Hi, we need a countertop waffle iron for kiosks and snack bars that bakes six waffles on sticks at once, and corn dogs too. One person runs it while serving, so they must see when it's hot and hear when a bake of three to four minutes is done. The paper sleeves take a waffle up to 150 x 40 x 35 mm. A sausage 20 mm thick and 110 long must come out covered in batter, and the bought sticks are up to 6.35 mm thick. Mixes want 180 to 250 °C, and all six should brown alike.

Counters are tight: shut, 420 wide, 450 deep and 300 high at most, everything included, and under 13 kg so one person can carry it. It plugs into an earthed 230 V socket and may draw 2 kW. It should open with one hand at no more than 25 N, stay open by itself, and have a handle you can hold without a glove. People will lean on that handle with 100 N when it's shut. Batter runs everywhere, so catch a 200 ml spill in something that goes to the sink without tools. If a control sticks, the heat must cut out by itself. A repairer should be able to change a burnt-out heater with hand tools.

We'd build about 3,000 a year, as a mid-priced product. We're a sheet-metal shop for kitchen equipment. I can pay for one large tool and a few small ones, no more, and assembly is by hand at a bench.

# The design

**Six in a row, sticks to the front**

The sleeve sets the upper limit on the waffle and the sausage sets the lower one. I choose 135 x 36 x 30 mm, half of it in each plate. Diamonds in the pattern stand 2.8 mm into each half, so a 20 mm sausage keeps (30 - 5.6 - 20) / 2 = 2.2 mm of batter at the thinnest place. Sticks lie in a 6.6 mm groove.

Two rows of three would make a narrower iron, but the rear sticks would have to cross the front waffles or leave through the hinge. One row at a pitch of 46 mm takes 6 x 46 = 276 mm, and with its rims the plate is 316 x 180. That fits within 420 and lets every stick point at the cook.

**One die for two plates**

The plates need thin, even walls, deep cavities, bosses and hinge lugs. Milling them from solid would take too long at 6,000 a year, so they are pressure die cast in A380 aluminium with walls of about 3 mm, then coated with PTFE. There is money for one large tool, so both plates must come from the same die. Each has a single lug at one rear corner and a fork at the other; turned over, the lug of one enters the fork of the other. Hinges bolted to the covers would avoid the lugs, but would add the play of the covers between the cavities.

The hinge flanks are milled and the holes drilled for 6 mm pins. The lug's hole is 0.4 mm larger than the fork's, so the lid can settle flat on the lower plate. The plate faces are the stop, and the lid's weight is the only clamp.

**A lid that stays up without a spring**

I estimate the lid at 2.9 kg, centred 112 mm ahead of the hinge and 26 mm above the joint. It shuts with 28.4 N x 0.112 m = 3.2 Nm. A wave washer in each fork should add 1 to 1.5 Nm of friction, which slows the lid but can't hold it up. The bar is 249 mm from the hinge, so lifting takes (3.2 + 1.5) / 0.249 = 19 N.

A spring beside the hot plates could hold the lid open, but weight does it too. The lid balances at about 77 degrees, and I let it go on to 105. There its centre lies 54 mm behind the hinge and keeps it open with 1.5 Nm. Heels cast on the lugs meet face to face as the stop. With 50 N on the bar, each carries about 14 Nm / (2 x 17 mm) = 410 N on some 50 mm², or 8 MPa.

The handle is a 20 mm phenolic laminate bar, a poor conductor, between two 2.5 mm stainless arms. It clears the plates by 46 mm.

**Heat in the plates, not in the controls**

Two 875 W tubular heaters draw 1,750 / 230 = 7.6 A. Each is bent to a serpentine with one leg along the back of each cavity. Casting them in would carry heat well, but a burnt-out heater would then scrap its plate. Instead a 2 mm folded clamp presses each into cast grooves with six M4 screws. The bosses end 1 mm short of it, so it bears on the tube. Glass felt 26 mm thick lies between clamp and cover.

A capillary thermostat, 50 to 300 °C, senses the lower plate. A 330 °C hand-reset cut-out there interrupts both heaters if the thermostat sticks. The lid has no bulb and can run ahead while cold batter cools the lower plate, so it gets its own 310 °C self-resetting limiter. An amber lamp burns while the thermostat calls for heat and goes out when the iron is ready, but also if the cut-out trips. A five-minute clockwork timer rings a bell and switches nothing.

The iron stands on four 12 mm posts, which leave 18 mm of air above the base. Leads to the lid run in a steel conduit behind it, and each plate has its own earth lead, so earthing doesn't depend on the hinge.

**Where the batter goes**

A tray under the whole iron would collide with the posts as it came out. Mine is a U: a strip along the front and one down each side, with a slot 277 mm wide that clears the posts by 1.5 mm a side. The plates' front and side edges lie over it. What runs off the back lands in a gutter on the lower housing, which falls 2 degrees and has both ends over the tray. The lips round the slot are 8 mm high. The wet floor is about 35,300 mm², and 6.8 mm of depth gives 0.24 litre.

**Sheet, and a few small tools**

Base, covers, tray, clamps, foot rails and the cord's bracket and clip are 430 stainless, laser cut and folded. Base, covers and tray have their corners welded and dressed. Covers and tray are 1.2 mm. For the deck I take 150 N on the handle as a margin on the 100 asked. The bar is 216 mm ahead of the rear posts and the posts are 140 apart, so the front pair takes 150 x 216 / 140 = 231 N. I make the base 1.5 mm.

The base is 380 x 260 x 100, which gives the tray 32 mm of width beyond each side of the plates. The small tools are for the zinc feet, the temperature dial and the two knobs, with a steel-rule die for the front film. Posts and hinge pins are turned. Heaters, controls, lamps, glands, cord and screws are bought.

**Building it**

The base gets its studs, nuts, cord bracket and front film, then terminal block, controls, lamps, glands and cord clip. The lower half is built beside it: the bulb and leads come up through the gland and housing first, then cut-out, heater, bulb, clamp and felt go on the plate, and the housing closes it. It is screwed to the deck from inside. The upper half is closed the same way, laid on, and pinned with its shims and washers. The clip is tightened once the cord is in. After wiring come the bottom panel with its rails and feet, the knobs and the tray.

**Check against the brief**

The model that follows doesn't have the changes to heaters, lamp, thermostat and lid limiter asked for below yet. They hold up its release, as do the tests of the feet and the cord.

- Waffle and sticks: met, at 135 x 36 x 30 and a 6.6 mm groove. Sausage: 2.2 mm of batter if centred, but thin sticks let it sag; the buyer must name the thinnest, for a trial bake.
- 180 to 250 °C: met in the lower plate by the thermostat's range. Not shown in the lid, which has only its 310 °C limiter; it is to be measured in use, and given its own thermostat if it strays. Even browning: missed by estimate; I expect up to 25 K along the outer cavities. The heaters' coils must be wound closer where these run cool, by a grading to be worked out from measured plates, at some cost.
- Bell: met, with five minutes for the four asked. Ready signal: the lamp must be fed from ahead of the cut-out, or a tripped iron looks ready.
- Size shut: met, at 380 wide, 260 high and about 418 deep. The body is 316 deep; with the conduit's loop it comes to 392, and the rear feet add the rest.
- Mass: about 11.9 kg by estimate, to be weighed.
- Power: met, 1,750 W.
- Opening force: 19 N by estimate, to be tested with the real washers. Staying open: met, at 105 degrees.
- Bare-handed grip: to be tested.
- 100 N on the shut handle: deck to be tested. It won't tip: even 150 N acts only 33 mm ahead of the front pads' edge, 5 Nm against about 14 Nm from the weight.
- 200 ml spill, no tools: caught, as the tray holds 240 ml with the iron level. At 200 it has 40,000 / 35,300 = 1.1 mm to spare, so carrying it is to be tried, and the lips raised if it slops.
- Cut-out: fitted; its temperatures are to be confirmed on first samples.
- Heater change: met. Four side screws free either plate from its cover, and six free the clamp.
- Price and tools: not costed; the die and the small tools need quotes before release.

Some weak spots stay open. Above 260 °C the PTFE ages, and the dial goes to 300: the thermostat needs a stop at 250, and the lid a cooler limiter. The baking faces stay as cast, so a bowed pair may leave a gap; if first castings leak, they must be milled. The hinge has no bushes and needs a wear test. The covers and post holes have no gaskets, so a spill test must show that live parts stay dry. Reaching the thermostat's bulb means opening the lower half.

Two more have their fix in the model. With the rear feet under the base, a push of roughly 22 N on the open handle would lift the front ones, and a hot iron could go over. The 50 N that the heels take would act 440 mm up on an iron of 111 N without rails, so the rear feet have to stand (50 - 22) x 440 / 111 = 111 mm further back. I put them back by 130, on two 2 mm channels out behind the base, and the front feet stay down up to about 22 + 130 x 111 / 440 = 55 N. With all 116 N on the rear feet, each bends its channel with 58 N x 0.13 m = 7.5 Nm, or some 56 MPa. It is to be tested with that push.

If the gland alone held the cord, a hard pull could tear live cores loose. A folded clip inside the base grips the sheath too: an M4 screw draws its legs together on a bracket welded to the rear wall. It is to be tested in pull and twist.

design.py (build123d, millimetres) builds the pieces and their assembly, and ends with product, the parts list, where each made piece names the folder of its shop programs. Part 1 of 2:

FILE: design.py
"""Commercial waffle iron for six waffles on sticks, 230 V, 1750 W."""
from math import cos, radians, sin, tan

from build123d import *


# Sheet work
T, BEND_R = 1.2, 1.2  # thickness and inside radius of covers and tray
BEND = BEND_R + T
BASE_T = 1.5  # the deck bears 150 N on the handle
STRIP_T, STRIP_R = 0.6, 2.5  # spring strip and its inside radius
SEAM = 0.2  # corners are drawn open; on base, covers and tray TIG closes them and they are dressed
CLEAR = {3: 3.4, 4: 4.5, 5: 5.5, 8: 9}  # clearance holes

# Base and feet
BASE_W, BASE_D, BASE_H = 380, 260, 100
BASE_LIP = 20  # return flanges for the bottom panel
FOOT_D, FOOT_H, BELL_H, NECK_D, FOOT_TOP = 45, 30, 17.5, 19, 2.5
PAD_D, PAD_BORE, PAD_T, PAD_SEAT = 42, 30, 3, 1
BOTTOM_T = 2  # carries the rails
RAIL_X, RAIL_W, RAIL_H, RAIL_T, RAIL_L = 158, 30, 12, 2, 360  # they hold the rear feet out behind the base, against a push on the open handle
BOTTOM_Z = FOOT_H + RAIL_T
BASE_Z = BOTTOM_Z + BOTTOM_T
DECK_Z = BASE_Z + BASE_H
BASE_Y = BASE_D / 2
RAIL_BOLTS = [(-100, FOOT_TOP, BOTTOM_T), (100, 0, BOTTOM_T), (230, FOOT_TOP, 0)]  # y, and what each screw holds under and over the rail
RAIL_Y = (RAIL_BOLTS[0][0] + RAIL_BOLTS[-1][0]) / 2
RAIL_SCREWS = [(x, *bolt) for x in (-RAIL_X, RAIL_X) for bolt in RAIL_BOLTS]
FEET = [(x, y) for x, y, under, _ in RAIL_SCREWS if under]
BOTTOM_W, BOTTOM_D = BASE_W - 4, BASE_D - 8
BOTTOM_SCREWS = [(x, y) for x in (-130, 0, 130) for y in (-118, 118)]
CLINCH_D = 5.4  # shank of a standard M4 clinch nut
VENT_L, VENT_W, VENT_PITCH, VENT_COUNT = 40, 4, (56, 16), (5, 6)

# Front panel: x of each control, all at half height
PANEL_Z = -BASE_H / 2
GREEN_X, AMBER_X, THERMOSTAT_X, TIMER_X = -60, -30, 20, 95
LAMP_HOLE, SPINDLE_HOLE, HEAD_HOLE = 12.2, 10, 9
CONTROL_SPAN = 28  # two M4 screws, as on standard thermostats and timers
SPINDLE_D, SPINDLE_FLAT, SPINDLE_L = 6, 4.6, 23  # standard flatted spindle
SLEEVE_T, SLEEVE_BARB, SLEEVE_PRESS = 0.3, 0.25, 0.2  # the spring clip in each knob
OVERLAY_W, OVERLAY_H, OVERLAY_T, OVERLAY_R = BASE_W - 1, BASE_H - 4 * BASE_T, 0.5, 1  # it lies between the bends
TURN = 270  # of both knobs
KNOB_WALL, HUB_D, HUB_L = 2, 11, 10
KNOB_TOP = SPINDLE_L - BASE_T + KNOB_WALL
KNOB_D, KNOB_H, DISH_D, DISH_H = 41, 18.5, 20, 0.5
DIAL_D, DIAL_BORE, DIAL_EDGE, DIAL_H, DIAL_FLOOR, DOT_R = 58, 43, 3.5, 6.5, 1.5, 24.5
SKIRT_D, SKIRT_Z, SKIRT_H, GRIP_D, GRIP_W = 52, 1.5, 4.5, 30, 12
ENGRAVE = 0.4

# The iron: two like plates, each under a cover
IRON_Y = 122
POST_D, POST_H, POST_CHAMFER = 12, 18, 0.3
POSTS = [(x, y) for x in (-131, 131) for y in (-70, 70)]
COVER_W, COVER_D, COVER_H = 304, 168, 40
PLATE_W, PLATE_D, RIM_H, RIM_LAND, RIM_SLOPE, PLATE_R = 316, 180, 14, 2, 9, 5
WALL, DRAFT = 3, 2
LIP_H, LIP_T, LIP_R, LIP_PLAY, EAR_PLAY = 3, 1.1, 1.6, 0.5, 0.4  # a lip inside each cover keeps liquid out; the play takes scatter and heat
RIM_W = (PLATE_W - COVER_W) / 2 + T + LIP_PLAY + LIP_T
JOINT_Z = DECK_Z + POST_H + COVER_H + RIM_H
SIDE_SCREW_Y, SIDE_SCREW_Z, EAR_W, EAR_T = 49, 20, 9, 8
CAVITIES, PITCH, CAVITY_L, CAVITY_W, CAVITY_H, CAVITY_Y = 6, 46, 135, 36, 15, 4
DIAMOND, DIAMOND_H, DIAMOND_PITCH, DIAMOND_TILT = 12, 3, 18, 33
STICK_D, STICK_EASE = 6.6, 0.8  # for sticks up to 1/4 inch

# Hinge
HINGE_X, HINGE_Y, LUG_R, LUG_W, FORK_W, FORK_FLOOR = 125, 103, 8, 8, 24, 11.5
LUG_STOCK, POCKET_Y, POCKET_R = 0.4, 12.5, 3.5
RECESS_W, RECESS_D = 36, 4  # thins the rim where the lugs join it, and is open above and below
OPEN, HEEL_R, HEEL_ARC = 105, 20, 10  # the heels meet face to face, out to this radius
SHIM_T, WAVE_T, WAVE_GAP = 0.5, 0.5, 0.7  # a wave washer in each fork, over 1.2 high when free, brakes the lid
FLOAT = 0.4  # the lid may rise and sink on its pins, so that it shuts flat
PIN_D, PIN_PLAY, PIN_HEAD, PIN_HEAD_H, PIN_L = 6, 0.1, 10, 2, 27.5
GROOVE_D, GROOVE_W, GROOVE_AT = 4, 0.75, FORK_W + 0.2  # for a DIN 6799 clip 4

# Behind each plate
HEATER_D, HEATER_LEG, HEATER_Y, HEATER_R, SEAT_PLAY = 6.5, 90, CAVITY_Y, 10, 0.2
TERMINAL_Y, SHEATH_END, TERMINAL_Z, TAB_L = 68, 33, 40, 11
BOSS_D, THREAD_L, DRILL_L = 8, 8.5, 11
CLAMP_W, CLAMP_D, CLAMP_H, CLAMP_T, CLAMP_Y, CLAMP_Z, MAT_T = 250, 116, 12, 2, -12, 25, 26
BOSS_Z, LOW_BOSS_Z = CLAMP_Z - 1, 16  # the clamp bears on the heater, never on its bosses
HEATER_Z = CLAMP_Z - HEATER_D / 2
RIB_W, RIB_Z = 4, 18.9  # ribs under the heater's loops
CLAMP_SCREWS = [(x, y + HEATER_Y) for x in (-2 * PITCH, 0, 2 * PITCH) for y in (-26, 26)]  # each midway between two legs
EARTH_BOSS, LIMITER_BOSS, CLIP_BOSS = [(x, y, LOW_BOSS_Z) for x, y in ((-2 * PITCH, 70), (PITCH, 57), (-PITCH, -44))]
SEAT_D, CORE_L = 12, 8  # the limiter's seat, within a loop of the heater; it runs about 15 K under the bulb
BULB_D, BULB_L, BULB_Y, BULB_Z = 5, 65, -30, 5.7
CLIP_W, CLIP_RUN, CLIP_ANGLE, CLIP_PAD, CLIP_PRESS = 9, 26, 45, 16, 0.3

# Handle
BAR_D, BAR_Y = 20, -24
BAR_THREAD = 15
ARM_T, EYE_D, ARM_L, ARM_LOW, ARM_TAIL, ARM_ARCH, ARM_R = 2.5, 22, 127, 9, 7, 15, 5
ARM_HOLES = (80, 117)  # from the bar

# Tray
TRAY_D, TRAY_H, TRAY_BACK_H, TRAY_R, DAM_H = 238, 29, 23, 6, 8
DAM_L, RELIEF = 10, 0.6  # at the slot's inner corners
SLOT_W = 2 * POSTS[-1][0] + POST_D + 3  # clears the posts
SLOT_Y = IRON_Y + POSTS[0][1] - POST_D / 2

# Gutter behind the iron
GUTTER_L, GUTTER_X, GUTTER_Z = 290, -4.5, 162  # both ends lie over the tray
GUTTER_FLANGE, GUTTER_W, GUTTER_R = 22, 40, 3
GUTTER_RISE, GUTTER_FALL = 15, 2  # degrees: up to the back, down to the left

# Wiring
GLAND_HOLE, GLAND_H, GLAND_THREAD, DOME_HOLE, SEAL_T = 16.3, 21, 6, 20, 1.5  # standard M16 glands
LEADS_AT, CONDUIT_AT, CORD_AT, FUSE_AT = (PITCH / 2, 68), (120, -80), (-60, -45), (-105, -45)
CORD_D, ANCHOR_W, ANCHOR_Y, ANCHOR_Z = 7.2, 12, 20, -15  # the cord's clip: its width, and its screw as seen from the gland
ANCHOR_X = CORD_D / 2 + T  # half the clip's thickness
RISER_R, RISERS = 3, {0: 2.4, 72: 1.5, 144: 2.4, 216: 2.4, 288: 2.4}  # the lead gland's insert: angle and size of each hole
FUSE_D, FUSE_FLAT, FUSE_PITCH, FUSE_PLAY = 12.7, 11.9, 25.4 / 24, 0.2  # standard 1/2-24 holder with a flat
RESET_L, RESET_HOLE = 40, 6
BLOCK_AT, BLOCK_SPAN, POLE_PITCH, POLE_Z, BLOCK_EAR = (-40, 50), 52, 14, 7, 5
STUD_AT, RING_T, BARREL_R = (-120, 80), 0.8, 1.7
WASHER_T = {4: 0.5, 5: 0.6}  # toothed lock washers

UP = (Align.CENTER, Align.CENTER, Align.MIN)
DOWN = (Align.CENTER, Align.CENTER, Align.MAX)
FLIP = (0, 180, 0)


def polar(r, angle):
    return r * cos(radians(angle)), r * sin(radians(angle))


def flat_round(d, across=None):
    """A circle, or one with a flat toward +x."""
    with BuildSketch() as shape:
        Circle(d / 2)
        if across:
            split(bisect_by=Plane.YZ.offset(across - d / 2), keep=Keep.BOTTOM)
    return shape.sketch


def pan(w, d, h, lip=0, t=T, r=BEND_R):
    """A folded box with its floor on z = 0; front and back may have a return flange."""
    bend = r + t
    with BuildPart() as box:
        for plane, span, run, turn_in in ((Plane.XZ, w, d, 0), (Plane.YZ, d, w, lip)):
            tall = h if turn_in else 2 * h
            with BuildSketch(plane):
                with Locations((0, tall / 2)):
                    RectangleRounded(span, tall, bend)
                    RectangleRounded(span - 2 * t, tall - 2 * t, r, mode=Mode.SUBTRACT)
                with Locations((0, h if turn_in else 2 * h)):
                    Rectangle(span - 2 * turn_in, 2 * bend if turn_in else 2 * h, mode=Mode.SUBTRACT)
            extrude(amount=run / 2 - bend, both=True)
        with Locations((0, 0, bend)):  # the walls run on into the corners
            with GridLocations(w - t, 0, 2, 1):
                Box(t, d - 2 * (t + SEAM), h - bend, align=UP)
            with GridLocations(0, d - t, 1, 2):
                Box(w, t, h - (2 * bend if lip else bend), align=UP)
    return box.part


CONTROL_SCREWS = [x + s * CONTROL_SPAN / 2 for x in (THERMOSTAT_X, TIMER_X) for s in (-1, 1)]
BLOCK_STUDS = [(BLOCK_AT[0] + s * BLOCK_SPAN / 2, BLOCK_AT[1]) for s in (-1, 1)]
IRON_OFFSET = IRON_Y - BASE_Y
PANEL_HOLES = [(GREEN_X, PANEL_Z, LAMP_HOLE), (AMBER_X, PANEL_Z, LAMP_HOLE),
               (THERMOSTAT_X, PANEL_Z, SPINDLE_HOLE), (TIMER_X, PANEL_Z, SPINDLE_HOLE)]
BASE_HOLES = {
    "floor": [*[(x, y + IRON_OFFSET, CLEAR[5]) for x, y in POSTS], (LEADS_AT[0], LEADS_AT[1] + IRON_OFFSET, GLAND_HOLE),
              (*STUD_AT, 4), *[(*at, 3) for at in BLOCK_STUDS]],
    "front": [*PANEL_HOLES, *[(x, PANEL_Z, CLEAR[4]) for x in CONTROL_SCREWS]],
    "back": [(*CORD_AT, GLAND_HOLE), (*CONDUIT_AT, GLAND_HOLE), (*FUSE_AT, FUSE_D + FUSE_PLAY, FUSE_FLAT + FUSE_PLAY)],
    "lips": [(*at, CLINCH_D) for at in BOTTOM_SCREWS]}
SIDE_HOLES = [(s * SIDE_SCREW_Y, SIDE_SCREW_Z - RIM_H - COVER_H, CLEAR[4]) for s in (-1, 1)]
LID_HOLES = {
    "sides": [*SIDE_HOLES, *[(BAR_Y + u - IRON_Y, -COVER_H / 2, CLEAR[5]) for u in ARM_HOLES]],
    "back": [(0, -COVER_H / 2, GLAND_HOLE)]}
HOUSING_HOLES = {
    "sides": SIDE_HOLES,
    "floor": [*[(*at, CLEAR[5]) for at in POSTS], (-LEADS_AT[0], LEADS_AT[1], DOME_HOLE), (*LIMITER_BOSS[:2], RESET_HOLE)]}
CLAMP_HOLES = {"floor": [(x, y - CLAMP_Y, CLEAR[4]) for x, y in CLAMP_SCREWS]}


def pierced_box(w, d, h, holes, lip=0, t=T, r=BEND_R):
    """A folded box that hangs from its floor at z = 0, with the holes of each face."""
    faces = {"floor": [Plane.XY], "lips": [Plane.XY.offset(-h)], "front": [Plane.XZ.offset(d / 2)],
             "back": [Plane.XZ.offset(-d / 2)], "sides": [Plane.YZ.offset(w / 2), Plane.YZ.offset(-w / 2)]}
    with BuildPart() as box:
        add(pan(w, d, h, lip, t, r), rotation=FLIP)
        for face, spots in holes.items():
            with BuildSketch(*faces[face]):
                for x, y, *size in spots:
                    with Locations((x, y)):
                        add(flat_round(*size))
            extrude(amount=2 * t, both=True, mode=Mode.SUBTRACT)
    return box.part


def make_base():
    return pierced_box(BASE_W, BASE_D, BASE_H, BASE_HOLES, BASE_LIP, BASE_T, BASE_T)


def make_lid_cover():
    return pierced_box(COVER_W, COVER_D, COVER_H, LID_HOLES)


def make_lower_housing():
    return pierced_box(COVER_W, COVER_D, COVER_H, HOUSING_HOLES)


def make_heater_clamp():
    """A stiff plate: six locked screws at 0.4 Nm press the heater into its grooves; its rims hold the insulation"""
    return pierced_box(CLAMP_W, CLAMP_D, CLAMP_H, CLAMP_HOLES, 0, CLAMP_T, CLAMP_T)


def make_bottom_panel():
    with BuildPart() as panel:
        with BuildSketch():
            Rectangle(BOTTOM_W, BOTTOM_D)
            with GridLocations(*VENT_PITCH, *VENT_COUNT):
                SlotOverall(VENT_L, VENT_W, mode=Mode.SUBTRACT)
            with Locations(*[(x, y) for x, y, _, over in RAIL_SCREWS if over]):
                Circle(CLEAR[8] / 2, mode=Mode.SUBTRACT)
            with Locations(*BOTTOM_SCREWS):
                Circle(CLEAR[4] / 2, mode=Mode.SUBTRACT)
        extrude(amount=BOTTOM_T)
    return panel.part


OVERLAY_HOLES = [(x, 0, d) for x, _, d in PANEL_HOLES] + [(x, 0, CLEAR[4] if x < THERMOSTAT_X + CONTROL_SPAN else HEAD_HOLE) for x in CONTROL_SCREWS]


def make_overlay():
    with BuildPart() as film:
        with BuildSketch():
            RectangleRounded(OVERLAY_W, OVERLAY_H, OVERLAY_R)
            for x, y, d in OVERLAY_HOLES:
                with Locations((x, y)):
                    Circle(d / 2, mode=Mode.SUBTRACT)
        extrude(amount=OVERLAY_T)
    return film.part


def tray_lip(bent, straight):
    """A low rim along x with its dry face on y = 0 and the floor toward +y; its bend and its wall each run from, to."""
    with BuildPart() as lip:
        with BuildSketch(Plane.YZ.offset(bent[0])):
            with Locations((BEND, BEND)):
                Circle(BEND)
                Circle(BEND_R, mode=Mode.SUBTRACT)
            Rectangle(BEND, BEND, align=Align.MIN, mode=Mode.INTERSECT)
        extrude(amount=bent[1] - bent[0])
        with Locations((straight[0], 0, BEND)):
            Box(straight[1] - straight[0], T, DAM_H - BEND, align=Align.MIN)
    return lip.part


FRONT_LIP_X, SIDE_LIP_Y = SLOT_W / 2 - DAM_L - SEAM, SLOT_Y + DAM_L + SEAM  # where the lips end at the slot's corners


def tray_slot():
    """The right half of what the floor lacks: the slot, the bends of its lips, and their reliefs."""
    x, y, deep = SLOT_W / 2, SLOT_Y, BEND + RELIEF
    with BuildSketch() as slot:
        Polygon((0, y - BEND), (FRONT_LIP_X, y - BEND), (FRONT_LIP_X, y - deep), (FRONT_LIP_X + RELIEF, y - deep), (FRONT_LIP_X + RELIEF, y),
                (x, y), (x, SIDE_LIP_Y - RELIEF), (x + deep, SIDE_LIP_Y - RELIEF), (x + deep, SIDE_LIP_Y), (x + BEND, SIDE_LIP_Y),
                (x + BEND, TRAY_D - BEND), (BASE_W / 2, TRAY_D - BEND), (BASE_W / 2, TRAY_D), (0, TRAY_D), align=None)
    return slot.sketch


def make_tray():
    """Three rims, and low lips folded up along the back and round the slot."""
    x, half = SLOT_W / 2, BASE_W / 2
    with BuildPart() as tray:
        with Locations((0, TRAY_D)):
            add(pan(BASE_W, 2 * TRAY_D, TRAY_H))
        with BuildSketch(Plane.YZ) as side:  # the side rims fall a little
            Polygon((0, 0), (TRAY_D, 0), (TRAY_D, TRAY_BACK_H), (T + SEAM, TRAY_H), (0, TRAY_H), align=None)
            fillet(side.vertices().group_by(Axis.X)[-1].sort_by(Axis.Y)[-1], TRAY_R)
        extrude(amount=half, mode=Mode.INTERSECT)
        extrude(tray_slot(), amount=BEND, dir=(0, 0, 1), mode=Mode.SUBTRACT)
        with Locations(Location((0, SLOT_Y), 180)):
            add(tray_lip((-FRONT_LIP_X, 0), (-FRONT_LIP_X, 0)))
        with Locations(Location((x, 0), -90)):
            add(tray_lip((BEND - TRAY_D, -SIDE_LIP_Y), (T + SEAM - TRAY_D, -SIDE_LIP_Y)))
        with Locations(Location((0, TRAY_D), 180)):
            add(tray_lip((BEND - half, -x - BEND), (T + SEAM - half, -x)))
        mirror(about=Plane.YZ)
    return tray.part


def make_tray_dam():
    """An angle welded into each inner corner of the slot, where folded lips can't meet"""
    with BuildPart() as dam:
        with BuildSketch():
            with BuildLine():
                FilletPolyline((DAM_L, -T / 2), (-T / 2, -T / 2), (-T / 2, DAM_L), radius=BEND_R + T / 2)
            trace(line_width=T)
        extrude(amount=DAM_H - T, dir=(0, 0, 1))
    return dam.part


def make_gutter():
    """Catches what runs off the plates' rear edges and the open lid, and leads it into the tray"""
    with BuildPart() as gutter:
        with BuildSketch(Plane.YZ):
            with BuildLine():
                FilletPolyline((0, GUTTER_FLANGE), (0, 0), polar(GUTTER_W, GUTTER_RISE), radius=BEND_R + T / 2)
            trace(line_width=T)
        extrude(amount=GUTTER_L / 2, both=True)
        fillet(gutter.faces().sort_by(Axis.Y)[-1].edges().filter_by(Plane.YZ), GUTTER_R)
    return gutter.part


# Baking plate: the baking face lies on z = 0, its back looks to +z
TROUGH_R = (CAVITY_W**2 / 4 + CAVITY_H**2) / (2 * CAVITY_H)
TROUGH_Z = CAVITY_H - TROUGH_R
BOSSES = [*[(x, y, BOSS_Z) for x, y in CLAMP_SCREWS], EARTH_BOSS, LIMITER_BOSS, CLIP_BOSS]
EAR_X = COVER_W / 2 - T - EAR_PLAY
FORK_GAP = LUG_W + 2 * SHIM_T + WAVE_GAP
LUG_X = HINGE_X - WAVE_GAP / 2
POCKETS = [-HINGE_X, *[LUG_X + s * (LUG_W + FORK_GAP) / 2 for s in (-1, 1)]]
LUGS = [(LUG_X, LUG_W + 4 * LUG_STOCK), (-HINGE_X, FORK_W)]  # x and width as cast
HEEL_TIP = polar(HEEL_R, OPEN / 2)


def trough(radius, floor):
    """The round-ended body of half a waffle, grown to a radius, above a floor."""
    with BuildPart() as body:
        with BuildSketch(Plane.XY.offset(TROUGH_Z)):
            SlotCenterToCenter(CAVITY_L - CAVITY_W, 2 * radius, rotation=90)
            split(bisect_by=Plane.YZ)
        revolve(axis=Axis((0, 0, TROUGH_Z), (0, -1, 0)), revolution_arc=180)
        split(bisect_by=Plane.XY.offset(floor))
    return body.part


def cavity():
    """One half waffle with three rows of diamonds, and the groove of its stick."""
    with BuildPart() as room:
        add(trough(TROUGH_R, -1))
        for tilt, count in ((-DIAMOND_TILT, 5), (0, 6), (DIAMOND_TILT, 5)):
            with BuildSketch(Plane(Pos(0, 0, TROUGH_Z) * Rot(0, tilt, 0) * Pos(0, 0, TROUGH_R + 0.2))):
                with GridLocations(0, DIAMOND_PITCH, 1, count):
                    Rectangle(DIAMOND, DIAMOND, rotation=45)
            extrude(amount=-DIAMOND_H, taper=45, mode=Mode.SUBTRACT)
        with BuildSketch(Plane.XZ.offset(CAVITY_L / 2 - CAVITY_W / 4)):
            Circle(STICK_D / 2)
            Trapezoid(STICK_D + 2 * STICK_EASE, 2 * STICK_EASE, 45, align=(Align.CENTER, Align.MIN))
        extrude(amount=CAVITY_W + 5)
    return room.part


def hinge_lug(width):
    """A lug with a round head and a heel, whose face points at the pin and lies flat on its mate when the lid is open."""
    with BuildPart() as lug:
        with BuildSketch(Plane.YZ):
            root = polar(LUG_R / cos(radians(OPEN / 2 + DRAFT)), OPEN / 2)
            y, z = polar(LUG_R, -DRAFT)
            Circle(LUG_R)
            Polygon((y, z), root, HEEL_TIP, polar(HEEL_R, OPEN / 2 + HEEL_ARC), (0, RIM_H),
                    (-2.5 * LUG_R, RIM_H), (-2.5 * LUG_R, 1), (-LUG_R - 0.05, 1), (-y, z), align=None)
        extrude(amount=width, both=True)
        with BuildSketch(Plane.XY.offset(RIM_H)):
            Rectangle(width, 6 * LUG_R)
        extrude(amount=RIM_H + 2 * LUG_R, both=True, taper=DRAFT / 2, mode=Mode.INTERSECT)
    return lug.part


def heater_tube(d=HEATER_D):
    """A serpentine with a leg on each crest and its loops over the cavities' ends; its ends turn up."""
    x, front, back = PITCH * (CAVITIES - 1) / 2, HEATER_Y - HEATER_LEG / 2, HEATER_Y + HEATER_LEG / 2
    with BuildPart() as tube:
        with BuildLine() as path:
            for end in (x, -x):
                FilletPolyline((end, TERMINAL_Y, SHEATH_END), (end, TERMINAL_Y, HEATER_Z), (end, front, HEATER_Z), radius=HEATER_R)
            for k in range(CAVITIES - 1):
                at, (y, bulge) = k * PITCH - x, (back, PITCH / 2) if k % 2 else (front, -PITCH / 2)
                ThreePointArc((at, y, HEATER_Z), (at + PITCH / 2, y + bulge, HEATER_Z), (at + PITCH, y, HEATER_Z))
                if k:
                    Line((at, front, HEATER_Z), (at, back, HEATER_Z))
        with BuildSketch(Plane((x, TERMINAL_Y, SHEATH_END))):
            Circle(d / 2)
        sweep(path=path.wire())
    return tube.part

def heater_seat():
    """A grooved pad along each crest and a rib under each loop take the heat to the plate"""
    high = RIB_Z - WALL / 2
    with BuildPart() as seat:
        with BuildSketch(Plane.XY.offset(CAVITY_H + 1)):
            with Locations((0, HEATER_Y)), GridLocations(PITCH, 0, CAVITIES, 1):
                Rectangle(HEATER_D + 5, CAVITY_L - CAVITY_W - 2)
        extrude(amount=HEATER_Z - CAVITY_H - 2, taper=5 * DRAFT)
        for k in range(CAVITIES - 1):
            way = 1 if k % 2 else -1
            centre = (k - CAVITIES / 2 + 1) * PITCH, HEATER_Y + way * HEATER_LEG / 2, 0
            with BuildSketch(Plane.XZ.offset(-centre[1])):
                with Locations((centre[0] + way * PITCH / 2, RIB_Z)):
                    Trapezoid(RIB_W + 2 * high * tan(radians(DRAFT)), high, 90 - DRAFT, align=(Align.CENTER, Align.MAX))
            revolve(axis=Axis(centre, (0, 0, 1)), revolution_arc=180)
        with Locations((0, 0, SEAT_PLAY / 2)):
            add(heater_tube(HEATER_D + SEAT_PLAY), mode=Mode.SUBTRACT)
    return seat.part

def plate_casting():
    """One die casts both plates: turned over, the single lug of one enters the fork of the other."""
    with BuildPart() as plate:
        with BuildSketch(Plane.XY.offset(RIM_H - RIM_LAND)) as rim:
            RectangleRounded(PLATE_W, PLATE_D, PLATE_R)
        extrude(amount=RIM_LAND)
        extrude(rim.sketch, amount=RIM_LAND - RIM_H, taper=RIM_SLOPE)
        with BuildSketch(Plane.XY.offset(RIM_H)):
            with Locations((0, PLATE_D / 2)), GridLocations(2 * HINGE_X, 0, 2, 1):
                RectangleRounded(RECESS_W, 2 * RECESS_D, POCKET_R)
        extrude(amount=-RIM_H, taper=-DRAFT, mode=Mode.SUBTRACT)
        with BuildSketch(Plane.XY.offset(RIM_H)):  # the lip inside the cover
            RectangleRounded(COVER_W - 2 * (T + LIP_PLAY), COVER_D - 2 * (T + LIP_PLAY), LIP_R + LIP_T)
        extrude(amount=LIP_H, taper=DRAFT / 2)
        for x, width in LUGS:
            with Locations((x, HINGE_Y)):
                add(hinge_lug(width))
        with BuildSketch(Plane.XY.offset(FORK_FLOOR - LUG_STOCK)):  # the fork's slot, cored undersize
            with Locations((-HINGE_X, PLATE_D / 2 - RECESS_D + 0.5)):
                RectangleRounded(FORK_GAP - 4 * LUG_STOCK, 4 * LUG_R, POCKET_R - 2 * LUG_STOCK, align=(Align.CENTER, Align.MIN))
        extrude(amount=-FORK_FLOOR - LUG_R, taper=-DRAFT * 0.75, mode=Mode.SUBTRACT)
        with BuildSketch(Plane.XY.offset(RIM_H + LIP_H)):  # hollow back
            RectangleRounded(PLATE_W - 2 * RIM_W, PLATE_D - 2 * RIM_W, LIP_R)
        extrude(amount=WALL - RIM_H - LIP_H, taper=DRAFT, mode=Mode.SUBTRACT)
        with Locations((0, CAVITY_Y)), GridLocations(PITCH, 0, CAVITIES, 1):
            add(trough(TROUGH_R + WALL, 1))
        fillet(plate.faces().filter_by(Plane.XY).filter_by(lambda f: abs(f.center().Z - WALL) < 0.01).edges(), 1)
        with BuildSketch(Plane.XZ.offset(PLATE_D / 2 - RIM_W + 2)):  # ribs behind the stick grooves
            with GridLocations(PITCH, 0, CAVITIES, 1):
                Circle(STICK_D / 2 + WALL)
            split(bisect_by=Plane.ZX.offset(1))
        extrude(amount=-CAVITY_W)
        add(heater_seat())
        with BuildSketch(Plane.XY.offset(WALL / 2)):  # a cradle for the thermostat's bulb
            with Locations((-PITCH, BULB_Y + BULB_L / 2)):
                Rectangle(2 * BULB_D, BULB_L + 6)
        extrude(amount=WALL, taper=5 * DRAFT)
        with Locations(Location((-PITCH, BULB_Y + BULB_L / 2, BULB_Z), (90, 0, 0))):
            Cylinder(BULB_D / 2, BULB_L + 0.4, mode=Mode.SUBTRACT)
        for boss in BOSSES:
            r, high = (SEAT_D if boss == LIMITER_BOSS else BOSS_D) / 2, boss[2] - WALL + 0.5
            with Locations(boss):
                Cone(r + high * tan(radians(DRAFT / 2)), r, high, align=DOWN)
        with Locations(LIMITER_BOSS):
            Cone(1.25, 1.6, CORE_L, align=DOWN, mode=Mode.SUBTRACT)
        with BuildSketch(Plane.XY.offset(WALL / 2)) as ears:  # ears for the cover's screws, narrow where they join the rim
            with GridLocations(0, 2 * SIDE_SCREW_Y, 1, 2), PolarLocations(EAR_X - EAR_T / 2 + 0.2, 2):
                Trapezoid(EAR_W + 1.5, EAR_T, 75, rotation=-90)
            fillet(ears.vertices(), 1)
        extrude(amount=SIDE_SCREW_Z + EAR_W / 2 - WALL / 2, taper=DRAFT / 2)
        chamfer(plate.edges(Select.LAST).group_by(Axis.Z)[-1], 0.5)  # leads the cover on
        add([Pos((k - (CAVITIES - 1) / 2) * PITCH, CAVITY_Y) * cavity() for k in range(CAVITIES)], mode=Mode.SUBTRACT)
    return plate.part


def make_baking_plate():
    with BuildPart() as plate:
        add(plate_casting())
        with BuildSketch(Plane.XY.offset(FORK_FLOOR)):  # the hinge's flanks and the fork's floor are milled
            with Locations(*[(x, HINGE_Y) for x in POCKETS]):
                RectangleRounded(FORK_GAP, 2 * POCKET_Y, POCKET_R)
        extrude(amount=-2 * RIM_H, mode=Mode.SUBTRACT)
        for x, more in ((-HINGE_X, 0), (LUG_X, FLOAT)):
            with Locations(Location((x, HINGE_Y, 0), (0, 90, 0))):
                Cylinder((PIN_D + more) / 2, 2 * FORK_W, mode=Mode.SUBTRACT)
        with Locations(*BOSSES):
            CounterBoreHole(3.3 / 2, 2, THREAD_L, DRILL_L)  # M4
        with BuildSketch(Plane.YZ.offset(EAR_X - EAR_T / 2), Plane.YZ.offset(EAR_T / 2 - EAR_X)):
            with Locations((-SIDE_SCREW_Y, SIDE_SCREW_Z), (SIDE_SCREW_Y, SIDE_SCREW_Z)):
                Circle(2)
        extrude(amount=EAR_T / 2 + 1, both=True, mode=Mode.SUBTRACT)
    return plate.part


def make_hinge_pin():
    with BuildPart() as pin:
        Cylinder(PIN_HEAD / 2, PIN_HEAD_H, align=DOWN)
        Cylinder((PIN_D - PIN_PLAY) / 2, PIN_L, align=UP)
        chamfer(pin.edges().group_by(Axis.Z)[-1], 0.5)
        with BuildSketch(Plane.XY.offset(GROOVE_AT)):
            Circle(PIN_D)
            Circle(GROOVE_D / 2, mode=Mode.SUBTRACT)
        extrude(amount=GROOVE_W, mode=Mode.SUBTRACT)
    return pin.part


CLIP_DROP = CLIP_BOSS[2] - BULB_Z - BULB_D / 2 + CLIP_PRESS


def make_bulb_clip():
    with BuildPart() as clip:
        with BuildSketch(Plane.XZ):
            knee = CLIP_RUN + CLIP_DROP / tan(radians(CLIP_ANGLE))
            with BuildLine():
                FilletPolyline((-CLIP_W / 2 - 1, STRIP_T / 2), (CLIP_RUN, STRIP_T / 2), (knee, STRIP_T / 2 - CLIP_DROP),
                               (knee + CLIP_PAD, STRIP_T / 2 - CLIP_DROP), radius=STRIP_R + STRIP_T / 2)
            trace(line_width=STRIP_T)
        extrude(amount=CLIP_W / 2, both=True)
        Hole(CLEAR[4] / 2)
    return clip.part


def make_handle_arm():
    with BuildPart() as arm:
        with BuildSketch() as outline:
            with BuildLine():
                Polyline((0, 0), (0, -ARM_LOW), (ARM_L, -ARM_LOW), (ARM_L, ARM_TAIL))
                ThreePointArc((ARM_L, ARM_TAIL), (0.55 * ARM_L, ARM_ARCH), (0, 0))
            make_face()
            fillet(outline.vertices().group_by(Axis.X)[-1], ARM_R)
            Circle(EYE_D / 2)
            fillet(outline.vertices().filter_by(lambda v: 0 < v.X < EYE_D), 2)
            with Locations((0, 0), *[(u, 0) for u in ARM_HOLES]):
                Circle(CLEAR[5] / 2, mode=Mode.SUBTRACT)
        extrude(amount=ARM_T)
    return arm.part


def make_handle_bar():
    with BuildPart() as bar:
        Cylinder(BAR_D / 2, COVER_W)
        with Locations(Pos(0, 0, COVER_W / 2), Pos(0, 0, -COVER_W / 2) * Rot(*FLIP)):
            CounterBoreHole(4.2 / 2, 2.5, BAR_THREAD, BAR_THREAD + 3)  # M5
    return bar.part


def make_post():
    with BuildPart() as post:
        Cylinder(POST_D / 2, POST_H, align=UP)
        chamfer(post.edges().filter_by(GeomType.CIRCLE), POST_CHAMFER)
        Hole(2.5)  # M5 right through
    return post.part


def make_foot():
    """A bell with a seat for its pad; hollow from below"""
    rim, neck, low = FOOT_D / 2, NECK_D / 2, PAD_T - PAD_SEAT
    with BuildPart() as foot:
        with BuildSketch(Plane.XZ) as section:
            Polygon((rim, low), (rim - 0.1, 6), (neck + 2.5, BELL_H), (neck + 0.3, BELL_H + 0.8), (neck, FOOT_H), (CLEAR[8] / 2, FOOT_H),
                    (CLEAR[8] / 2, FOOT_H - FOOT_TOP), (neck - 2.3, FOOT_H - FOOT_TOP), (neck - 1.7, BELL_H - 0.5), (neck + 1.3, BELL_H - 1.8),
                    (rim - 4.8, 7.5), (rim - 4.5, PAD_T), (PAD_D / 2 + 0.2, PAD_T), (PAD_D / 2 + 0.3, low), align=None)
            for corner, r in (((rim, 6), 4), ((neck + 2.5, BELL_H), 3), ((neck + 0.3, BELL_H + 0.8), 1), ((neck - 2.3, FOOT_H - FOOT_TOP), 0.6)):
                fillet(section.vertices().sort_by_distance(corner)[0], r)
        revolve(axis=Axis.Z)
    return foot.part


def make_foot_rail():
    """A channel, open below, that carries a rear foot out behind the base"""
    half = (RAIL_W - RAIL_T) / 2
    with BuildPart() as rail:
        with BuildSketch(Plane.XZ):
            with BuildLine():
                FilletPolyline((-half, -RAIL_H), (-half, -RAIL_T / 2), (half, -RAIL_T / 2), (half, -RAIL_H), radius=1.5 * RAIL_T)
            trace(line_width=RAIL_T)
        extrude(amount=RAIL_L / 2, both=True)
        with Locations(*[(0, y - RAIL_Y) for y, _, _ in RAIL_BOLTS]):
            Hole(CLEAR[8] / 2)
    return rail.part


def make_cord_bracket():
    """Stands below the cord's gland, clear of its lock nut"""
    tab = -ANCHOR_X - BASE_T / 2
    with BuildPart() as bracket:
        with BuildSketch(Plane.XZ):
            with BuildLine():
                FilletPolyline((tab - 16, -1.5 * BASE_T), (tab, -1.5 * BASE_T), (tab, ANCHOR_Z - 7), radius=1.5 * BASE_T)
            trace(line_width=BASE_T)
        extrude(amount=7, both=True)
        with Locations(Location((tab, 0, ANCHOR_Z), (0, 90, 0))):
            Cylinder(CLINCH_D / 2, 2 * BASE_T, mode=Mode.SUBTRACT)
    return bracket.part


def make_cord_clip():
    """A hairpin round the cord's sheath; its screw draws the legs together"""
    mid, end = (CORD_D + T) / 2, ANCHOR_Y + ANCHOR_W / 2
    with BuildPart() as clip:
        with BuildSketch():
            with BuildLine():
                Line((mid, end), (mid, 0))
                ThreePointArc((mid, 0), (0, -mid), (-mid, 0))
                Line((-mid, 0), (-mid, end))
            trace(line_width=T)
        extrude(amount=ANCHOR_W / 2, both=True)
        with Locations(Location((0, ANCHOR_Y, 0), (0, 90, 0))):
            Cylinder(CLEAR[4] / 2, 4 * CORD_D, mode=Mode.SUBTRACT)
    return clip.part


def make_foot_pad():
    with BuildPart() as pad:
        Cylinder(PAD_D / 2, PAD_T, align=UP)
        Hole(PAD_BORE / 2)
    return pad.part


def flatted(more=0):
    """The section of a standard spindle."""
    with BuildSketch() as section:
        Circle((SPINDLE_D + more) / 2)
        split(bisect_by=Plane.XZ.offset(SPINDLE_D / 2 - SPINDLE_FLAT - more / 2))
    return section.sketch


def knob_bore():
    """Hangs from z = 0: the seat of the spring clip."""
    with BuildPart() as bore:
        with BuildSketch():
            add(flatted(2 * SLEEVE_T))
        extrude(amount=-HUB_L, taper=-0.55)
    return bore.part


def make_temperature_dial():
    """A fixed ring: off is at the bottom, then clockwise a dot for each 10 C from 50 to 300."""
    rim, bore = DIAL_D / 2, DIAL_BORE / 2
    with BuildPart() as dial:
        with BuildSketch(Plane.XZ):
            Polygon((SPINDLE_HOLE / 2, 0), (bore + 1.4, 0), (bore + 1.7, DIAL_H - 2.2), (rim - 1.9, DIAL_EDGE - 1), (rim - 1.8, 0), (rim, 0),
                    (rim - 0.2, DIAL_EDGE), (bore + 1, DIAL_H), (bore, DIAL_H), (bore - 0.2, DIAL_FLOOR), (SPINDLE_HOLE / 2, DIAL_FLOOR), align=None)
        revolve(axis=Axis.Z)
        with GridLocations(CONTROL_SPAN, 0, 2, 1):
            Hole(CLEAR[4] / 2)
        for degrees_c in range(50, 301, 10):
            with Locations((*polar(DOT_R, -90 - TURN * degrees_c / 300), DIAL_H - 1 - ENGRAVE)):
                r = 0.6 if degrees_c % 50 else 0.9
                Cone(r, r + 0.3, 2, align=UP, mode=Mode.SUBTRACT)
    return dial.part


def make_temperature_knob():
    with BuildPart() as knob:
        with BuildSketch():
            Circle(KNOB_D / 2)
        extrude(amount=KNOB_H, taper=1.5)
        fillet(knob.edges().group_by(Axis.Z)[-1], 1)
        with BuildSketch():
            Circle(KNOB_D / 2 - KNOB_WALL)
        extrude(amount=KNOB_H - KNOB_WALL, taper=1.5, mode=Mode.SUBTRACT)
        fillet(knob.faces().filter_by(Plane.XY).sort_by(Axis.Z)[-2].edges(), 0.8)
        with Locations((0, 0, KNOB_H - KNOB_WALL)):
            Cone(HUB_D / 2 - 0.3, HUB_D / 2, HUB_L, align=DOWN)
            add(knob_bore(), mode=Mode.SUBTRACT)
        ball = (DISH_D**2 / 4 + DISH_H**2) / (2 * DISH_H)
        with Locations(Location((0, 0, KNOB_H - DISH_H + ball), (90, 0, 0))):  # a shallow dish in its face
            Sphere(ball, mode=Mode.SUBTRACT)
        with Locations((0, 3.5 - KNOB_D / 2, KNOB_H)):  # pointer
            Hole(0.8, ENGRAVE)
    return knob.part


def timer_grip(inset):
    """The bar of the timer knob with its hollow flanks, outside (0) or inside its wall."""
    top, half, r = KNOB_TOP - SKIRT_Z - inset, GRIP_W / 2 - inset, GRIP_D / 2 - inset
    with BuildPart() as grip:
        with BuildSketch(Plane.XZ) as section:
            Polygon((0, 0), (r + 1, 0), (r + 1, SKIRT_H + 0.8 - inset), (half + 0.5, SKIRT_H + 2 - inset), (half, top), (0, top), align=None)
            fillet(section.vertices().sort_by_distance((half, SKIRT_H))[0], 6 + inset)
            mirror(about=Plane.YZ)
        extrude(amount=GRIP_D, both=True)
        Cone(r, r - 1.2, top, align=UP, mode=Mode.INTERSECT)
    return grip.part


def make_timer_knob():
    """A bar on a skirt with a tick for each half minute, read at the top."""
    with BuildPart() as knob:
        Cone(SKIRT_D / 2, SKIRT_D / 2 - 0.2, SKIRT_H, align=UP)
        fillet(knob.edges().group_by(Axis.Z)[-1], 1)
        add(timer_grip(0))
        chamfer(knob.edges().group_by(Axis.Z)[-1], 0.6)
        Cone(SKIRT_D / 2 - KNOB_WALL, SKIRT_D / 2 - KNOB_WALL - 0.1, SKIRT_H - KNOB_WALL, align=UP, mode=Mode.SUBTRACT)
        add(timer_grip(KNOB_WALL), mode=Mode.SUBTRACT)
        top = KNOB_TOP - SKIRT_Z
        with Locations((0, 0, top - KNOB_WALL)):
            Cone(HUB_D / 2 - 0.3, HUB_D / 2, HUB_L, align=DOWN)
            add(knob_bore(), mode=Mode.SUBTRACT)
        with Locations((0, 0, top)), GridLocations(GRIP_W + 1.6, 5.5, 2, 4):  # finger flutes
            Cone(0.5, 1.3, 10, align=DOWN, mode=Mode.SUBTRACT)
        with BuildSketch(Plane.XY.offset(SKIRT_H)):
            for half_minute in range(11):
                long = 2.2 if half_minute % 2 else 3.4
                with PolarLocations(SKIRT_D / 2 - 1.6 - long / 2, 1, 90 + TURN * half_minute / 10):
                    Rectangle(long, 1)
        extrude(amount=-ENGRAVE, mode=Mode.SUBTRACT)
    return knob.part


# Bought parts, modelled simply
def screw(d, length, head_d, head_h, point=0.6):
    """A cross-recessed screw whose head bears on z = 0."""
    with BuildPart() as part:
        with BuildSketch(Plane.XZ):
            with BuildLine():
                Polyline((0.25 * head_d, head_h), (0, head_h), (0, -length), (d / 2 - point * 0.8, -length), (d / 2, point - length),
                         (d / 2, 0), (head_d / 2, 0), (head_d / 2, 0.4 * head_h))
                RadiusArc((0.25 * head_d, head_h), (head_d / 2, 0.4 * head_h), 0.5 * head_d)
            make_face()
        revolve(axis=Axis.Z)
        with BuildSketch(Plane.XY.offset(head_h)):
            Rectangle(d, d / 5)
            Rectangle(d / 5, d)
        extrude(amount=-0.6 * head_h, mode=Mode.SUBTRACT)
    return part.part


def make_knob_clip():
    """A rolled D-shaped sleeve: two rows of barbs bite into the knob, and its tongue presses on the spindle's flat."""
    with BuildPart() as clip:
        with BuildSketch():
            add(flatted(2 * SLEEVE_T))
            add(flatted(), mode=Mode.SUBTRACT)
            with Locations((0, -SPINDLE_D / 2)):
                Rectangle(1, 2, mode=Mode.SUBTRACT)  # open seam
        extrude(amount=-HUB_L)
        with Locations((0, SPINDLE_FLAT - SPINDLE_D / 2, -HUB_L / 2)):
            Box(3, 2 * SLEEVE_PRESS, 3)
        with Locations((0, 0, -2), (0, 0, 1.5 - HUB_L)), PolarLocations(SPINDLE_D / 2 + SLEEVE_T, 4, 180, 240):
            Box(2 * SLEEVE_BARB, 1, 1)
    return clip.part


def make_foot_screw():
    with BuildPart() as part:
        Cylinder(6.5, 8, align=UP)
        Cylinder(4, 16, align=DOWN)
        with BuildSketch(Plane.XY.offset(8)):
            RegularPolygon(3, 6, major_radius=False)
        extrude(amount=-4, mode=Mode.SUBTRACT)
    return part.part


def nut(d, flats, high):
    with BuildPart() as part:
        with BuildSketch():
            RegularPolygon(flats / 2, 6, major_radius=False)
            Circle(d / 2, mode=Mode.SUBTRACT)
        extrude(amount=high)
    return part.part


def ring(d, bore, high):
    with BuildPart() as part:
        Cylinder(d / 2, high, align=UP)
        if bore:
            Hole(bore / 2)
    return part.part


def flange_nut(d, flats, high, flange):
    with BuildPart() as part:
        add(nut(d, flats, high))
        add(ring(flange, d, 1.2))
    return part.part


def make_clinch_nut():
    with BuildPart() as part:
        Cylinder(7.9 / 2, 2, align=UP)
        Cylinder(CLINCH_D / 2, 0.9, align=DOWN)
        Hole(2)
    return part.part


def make_pin_clip():
    with BuildPart() as clip:
        add(ring(9, GROOVE_D, 0.7))
        with Locations((4.5, 0)):
            Box(9, 3.3, 2, mode=Mode.SUBTRACT)
    return clip.part


def make_heater():
    with BuildPart() as heater:
        add(heater_tube())
        with Locations((0, TERMINAL_Y, SHEATH_END)), GridLocations(PITCH * (CAVITIES - 1), 0, 2, 1):
            Cylinder(2.5, 5, align=UP)
            Cylinder(1.25, TERMINAL_Z - SHEATH_END + 1, align=UP)
        with Locations((0, TERMINAL_Y, TERMINAL_Z)), GridLocations(PITCH * (CAVITIES - 1) - TAB_L + 2, 0, 2, 1):
            Box(TAB_L + 2, 6.3, 0.8)  # push-on tabs, turned inward: the receptacles lie flat, 10 from the cover
    return heater.part


def make_insulation():
    with BuildPart() as mat:
        Box(CLAMP_W - 3 * CLAMP_T, CLAMP_D - 3 * CLAMP_T, MAT_T, align=UP)
    return mat.part


def control(body):
    """A control's body behind its fixing face z = 0, tapped for two M4 screws."""
    with BuildPart() as unit:
        add(body)
        with GridLocations(CONTROL_SPAN, 0, 2, 1):
            Hole(2, 6.5)
        Hole(SPINDLE_D / 2 + 0.05, 4)
    return unit.part


def make_thermostat():
    with BuildPart() as body:
        Box(44, 36, 27, align=DOWN)
        fillet(body.edges().filter_by(Axis.Z), 3)
        Cylinder(12, 30, align=DOWN)  # over the capsule
        with Locations((-10, -18, -21), (10, -18, -21)):
            Box(11, 5, 6)
            Box(6.3, 20, 0.8)  # push-on tabs
    return control(body.part)


def make_timer():
    with BuildPart() as body:
        Box(40, 40, 16, align=DOWN)
        with Locations((0, 0, -16)):
            Cylinder(27, 16, align=DOWN)  # bell
        fillet(body.edges().group_by(Axis.Z)[0], 8)
    return control(body.part)


def make_spindle():
    with BuildPart() as spindle:
        with BuildSketch(Plane.XY.offset(SPINDLE_L)):
            add(flatted())
        extrude(amount=-12)
        with Locations((0, 0, -4)):
            Cylinder(SPINDLE_D / 2, SPINDLE_L - 8, align=UP)
    return spindle.part


def make_limiter(reset=0):
    with BuildPart() as limiter:
        Cylinder(2, 6, align=DOWN)  # M4 stud
        with BuildSketch():
            RegularPolygon(8, 6, major_radius=False)
        extrude(amount=4)
        Cylinder(7.5, 13, align=UP)
        if reset:
            Cylinder(1.5, reset, align=UP)
        with GridLocations(11, 0, 2, 1):
            Box(0.8, 6.3, 21, align=UP)
    return limiter.part


def make_lamp():
    with BuildPart() as lamp:
        Cylinder(7.5, 2, align=UP)
        chamfer(lamp.edges().group_by(Axis.Z)[-1], 0.7)
        Cylinder(5.5, 3.2, align=UP)
        fillet(lamp.edges().group_by(Axis.Z)[-1], 1)
        with Locations((0, 0, 3.2)), HexLocations(0.75, 5, 5):  # the lens is prismatic
            Cone(0.1, 0.6, 0.3, align=DOWN, mode=Mode.SUBTRACT)
        Cylinder(6, 30, align=DOWN)
        with GridLocations(6, 0, 2, 1):
            Box(0.8, 4.8, 38, align=DOWN)
    return lamp.part


def make_fuse_holder():
    with BuildPart() as holder:
        Cylinder(9, 3, align=UP)
        Cylinder(6.5, 12, align=UP)  # screw cap
        extrude(flat_round(FUSE_D, FUSE_FLAT), amount=-36)
        with GridLocations(8, 0, 2, 1):
            Box(0.8, 6.3, 44, align=DOWN)
    return holder.part


def gland(*bores):
    """An M16 x 1.5 gland on the outside of a wall at z = 0, with the place and size of each hole."""
    with BuildPart() as body:
        Cylinder(8.6, GLAND_H, align=UP)
        fillet(body.edges().group_by(Axis.Z)[-1], 3)
        Cylinder(8, GLAND_THREAD, align=DOWN)
        with Locations((0, 0, 0), (0, 0, 8)):
            add(nut(16, 18, 5))
        for place, d in bores:
            with Locations(place):
                Hole(d / 2)
    return body.part

def make_terminal_block():
    with BuildPart() as block:
        Box(3 * POLE_PITCH, 20, 17, align=UP)
        Box(BLOCK_SPAN + 10, 10, BLOCK_EAR, align=UP)
        with GridLocations(BLOCK_SPAN, 0, 2, 1):
            Hole(CLEAR[3] / 2)
        with GridLocations(POLE_PITCH, 0, 3, 1):
            with Locations(Location((0, 0, POLE_Z), (90, 0, 0))):
                Cylinder(3.5, 20, mode=Mode.SUBTRACT)
            with Locations((0, -4.5, POLE_Z), (0, 4.5, POLE_Z)):
                Cylinder(3, 10, align=UP, mode=Mode.SUBTRACT)
    return block.part


def make_terminal_clamps():
    with BuildPart() as clamps:
        with GridLocations(POLE_PITCH, 0, 3, 1):
            with Locations((0, -4.5, POLE_Z), (0, 4.5, POLE_Z)):
                Cylinder(2.5, 7, align=UP)
            with Locations(Location((0, 0, POLE_Z), (90, 0, 0))):
                Cylinder(3.5, 16)
                Cylinder(2.2, 16, mode=Mode.SUBTRACT)
    return clamps.part


def make_earth_ring():
    with BuildPart() as lug:
        add(ring(8, 4.3, RING_T))
        with Locations((5.5, 0)):
            Box(5, 3, RING_T, align=UP)
        with Locations(Location((7, 0, BARREL_R), (0, 90, 0))):
            Cylinder(BARREL_R, 7, align=UP)
    return lug.part


def make_plug():
    with BuildPart() as plug:
        Cylinder(18.4, 17.5, align=UP)
        with GridLocations(0, 34.4, 1, 2):
            Box(9, 4, 17.5, align=UP, mode=Mode.SUBTRACT)  # channels of the earth contacts
        with Locations((0, 0, 17.5)):
            Cylinder(19.75, 4, align=UP)
        with Locations((0, 0, 21.5)):
            Cone(19.75, 9, 16.5, align=UP)
        with Locations((0, 0, 38)):
            Cone(6.5, 4.6, 24, align=UP)
        with GridLocations(19, 0, 2, 1):
            Cylinder(2.4, 19, align=DOWN)
    return plug.part


# Places
UPPER = Pos(0, IRON_Y, JOINT_Z)
LOWER = UPPER * Rot(*FLIP)
HALVES = (LOWER, UPPER)
DECK = Pos(0, BASE_Y, DECK_Z)
BOTTOM = Pos(0, BASE_Y, BOTTOM_Z)
OVER, RIGHT, LEFT, FRONT, BACK = Rot(*FLIP), Rot(0, 90, 0), Rot(0, -90, 0), Rot(90, 0, 0), Rot(-90, 0, 0)
SIDES = ((-1, LEFT), (1, RIGHT))
BAR_Z = JOINT_Z + RIM_H + COVER_H / 2
BLOCK = DECK * Pos(*BLOCK_AT, -BASE_T) * OVER
STUD = DECK * Pos(*STUD_AT, -BASE_T) * OVER
STUD_RINGS = [STUD * Pos(0, 0, k * RING_T) * Rot(0, 0, turn) for k, turn in enumerate((160, 250, 30))]
PLATE_RINGS = [half * Pos(*EARTH_BOSS) for half in HALVES]
CORD_GLAND, FUSE, CONDUIT_FOOT = [DECK * Pos(x, BASE_D / 2, z) * BACK for x, z in (CORD_AT, FUSE_AT, CONDUIT_AT)]
CONDUIT_HEAD = Pos(0, IRON_Y + COVER_D / 2, BAR_Z) * BACK
LEADS = Pos(LEADS_AT[0], LEADS_AT[1] + IRON_Y, DECK_Z)
LEAD_GLAND = LEADS * Pos(0, 0, 0.8 * SEAL_T)  # its seal is squeezed by a fifth

POST_ENDS = [Pos(x, y + IRON_Y, DECK_Z + z) * way for z, way in ((POST_H + T, Rot()), (-BASE_T, OVER)) for x, y in POSTS]
CLAMP_SPOTS = [half * Pos(*p, CLAMP_Z + CLAMP_T) for half in HALVES for p in CLAMP_SCREWS]
COVER_SPOTS = [half * Pos(s * COVER_W / 2, y, SIDE_SCREW_Z) * way for half in HALVES for s, way in SIDES for y, _, _ in SIDE_HOLES]
PINS = [Pos(s * (HINGE_X + FORK_W / 2), IRON_Y + HINGE_Y, JOINT_Z) * Rot(0, -90 * s, 0) for s in (-1, 1)]
WASHERS = [Pos(s * LUG_X, IRON_Y + HINGE_Y, JOINT_Z) * Rot(0, 90 * s, 0) for s in (-1, 1)]  # in the middle of each lug, z outward
GUTTER = Pos(GUTTER_X, IRON_Y + COVER_D / 2 + T / 2, GUTTER_Z) * Rot(0, -GUTTER_FALL, 0)
BULB = LOWER * Pos(-PITCH, BULB_Y, BULB_Z) * BACK
LIMITERS = [half * Pos(*LIMITER_BOSS) for half in HALVES]
PLUG = Pos(70, 350, 19.75) * LEFT  # between the rear feet


def panel(x, out=0):
    """A place on the base's front, so far out from the steel."""
    return Pos(x, -out, DECK_Z + PANEL_Z) * FRONT


def at(place, *point):
    return (place * Pos(*point)).position


def cable(d, finish, *points):
    """A cable through points of the frame, or through [body, point] or [body, point, direction]."""
    points = [p if isinstance(p, list) else ["frame", p] for p in points]
    spots = [Vector(p[1]) for p in points]
    ways = [(b - a).normalized() for a, b in zip([spots[0], *spots], [*spots[1:], spots[-1]])]
    return {"d": d, "finish": finish, "through": [[p[0], list(p[1]), list([*p, way][2])] for p, way in zip(points, ways)]}


def copies(name, *numbers):
    return [f"{name}-{n}" for n in numbers]


def thread(d, pitch, start, end, male=False):
    return {"male": male, "d": d, "pitch": pitch, "from": list(start), "to": list(end)}


if __name__ == "__main__":
    plate, heater, clamp, mat = make_baking_plate(), make_heater(), make_heater_clamp(), make_insulation()
    foot, pad, post, arm, pin = make_foot(), make_foot_pad(), make_post(), make_handle_arm(), make_hinge_pin()
    m4, m4_short, m4_long, m5 = screw(4, 8, 8, 3.1), screw(4, 6, 8, 3.1), screw(4, 10, 8, 3.1), screw(5, 8, 9.5, 3.7)
    spindle, lamp, earth_ring = make_spindle(), make_lamp(), make_earth_ring()
    washer, lock_nut, panel_nut = ring(8, 4.3, WASHER_T[4]), nut(16, 19, 2.8), nut(12, 15, 2.5)
    assembly = Compound(children=[
        DECK * make_base(),  # Base-1
        panel(0) * make_overlay(),  # Overlay-1
        BOTTOM * make_bottom_panel(),  # Bottom panel-1
        *[BOTTOM * Pos(*p, BOTTOM_T + BASE_T) * make_clinch_nut() for p in BOTTOM_SCREWS],  # Bottom nut
        *[BOTTOM * Pos(*p) * OVER * m4 for p in BOTTOM_SCREWS],  # Bottom screw
        *[Pos(x, y + BASE_Y) * Rot(0, 0, 180) * foot for x, y in FEET],  # Foot
        *[Pos(x, y + BASE_Y) * pad for x, y in FEET],  # Foot pad
        *[BOTTOM * Pos(x, RAIL_Y) * make_foot_rail() for x in (-RAIL_X, RAIL_X)],  # Foot rail
        *[BOTTOM * Pos(x, y, -RAIL_T - under) * OVER * make_foot_screw() for x, y, under, _ in RAIL_SCREWS],  # Foot screw
        *[BOTTOM * Pos(x, y, over) * flange_nut(8, 13, 8, 17.9) for x, y, _, over in RAIL_SCREWS],  # Foot nut
        Pos(0, 0, DECK_Z) * make_tray(),  # Tray-1
        *[Pos(s * SLOT_W / 2, SLOT_Y, DECK_Z + T) * Rot(0, 0, turn) * make_tray_dam() for s, turn in ((-1, 0), (1, 90))],  # Tray dam
        *[Pos(x, y + IRON_Y, DECK_Z) * post for x, y in POSTS],  # Post
        *[place * ring(10, 5.3, WASHER_T[5]) for place in POST_ENDS],  # Post washer
        *[place * Pos(0, 0, WASHER_T[5]) * m5 for place in POST_ENDS],  # Post screw
        LOWER * Pos(0, 0, RIM_H + COVER_H) * make_lower_housing(),  # Lower housing-1
        GUTTER * make_gutter(),  # Gutter-1
        UPPER * Pos(0, 0, RIM_H + COVER_H) * make_lid_cover(),  # Lid cover-1
        *[half * plate for half in HALVES],  # Baking plate
        *[half * heater for half in HALVES],  # Heater
        *[half * Pos(0, CLAMP_Y, CLAMP_Z) * OVER * clamp for half in HALVES],  # Heater clamp
        *[half * Pos(0, CLAMP_Y, CLAMP_Z + CLAMP_T) * mat for half in HALVES],  # Insulation
        *[place * washer for place in CLAMP_SPOTS],  # Clamp washer
        *[place * Pos(0, 0, WASHER_T[4]) * m4_long for place in CLAMP_SPOTS],  # Clamp screw
        *[place * washer for place in COVER_SPOTS],  # Cover washer
        *[place * Pos(0, 0, WASHER_T[4]) * m4 for place in COVER_SPOTS],  # Cover screw
        *[place * pin for place in PINS],  # Hinge pin
        *[place * Pos(0, 0, GROOVE_AT) * make_pin_clip() for place in PINS],  # Pin clip
        *[place * Pos(0, 0, z) * ring(12, PIN_D, SHIM_T) for place in WASHERS for z in (-LUG_W / 2 - SHIM_T, LUG_W / 2)],  # Hinge shim
        *[place * Pos(0, 0, LUG_W / 2 + SHIM_T) * ring(12, 6.4, WAVE_T) for place in WASHERS],  # Wave washer
        *[Plane.YZ * Pos(BAR_Y, BAR_Z, x) * arm for x in (-COVER_W / 2 - ARM_T, COVER_W / 2)],  # Handle arm
        Pos(0, BAR_Y, BAR_Z) * RIGHT * make_handle_bar(),  # Handle bar-1
        *[Pos(s * (COVER_W / 2 + ARM_T), BAR_Y, BAR_Z) * way * screw(5, 16, 11.5, 3) for s, way in SIDES],  # Bar screw
        *[Pos(s * (COVER_W / 2 + ARM_T), BAR_Y + u, BAR_Z) * way * screw(5, 10, 11.5, 3) for s, way in SIDES for u in ARM_HOLES],  # Arm screw
        *[Pos(s * (COVER_W / 2 - T), BAR_Y + u, BAR_Z) * way * OVER * flange_nut(5, 8, 5, 11.8) for s, way in SIDES for u in ARM_HOLES],  # Arm nut
        panel(THERMOSTAT_X, -BASE_T) * make_thermostat(),  # Thermostat-1
        panel(THERMOSTAT_X, -BASE_T) * spindle,  # Thermostat spindle-1
        BULB * ring(BULB_D, 0, BULB_L),  # Thermostat bulb-1
        LOWER * Pos(*CLIP_BOSS) * Rot(0, 0, 90) * make_bulb_clip(),  # Bulb clip-1
        LOWER * Pos(*CLIP_BOSS) * Pos(0, 0, STRIP_T) * m4,  # Clip screw-1
        LIMITERS[0] * make_limiter(RESET_L),  # Limiter-1
        LIMITERS[1] * make_limiter(),  # Lid limiter-1
        panel(THERMOSTAT_X, OVERLAY_T) * make_temperature_dial(),  # Temperature dial-1

        panel(THERMOSTAT_X, KNOB_TOP - KNOB_H) * make_temperature_knob(),  # Temperature knob-1
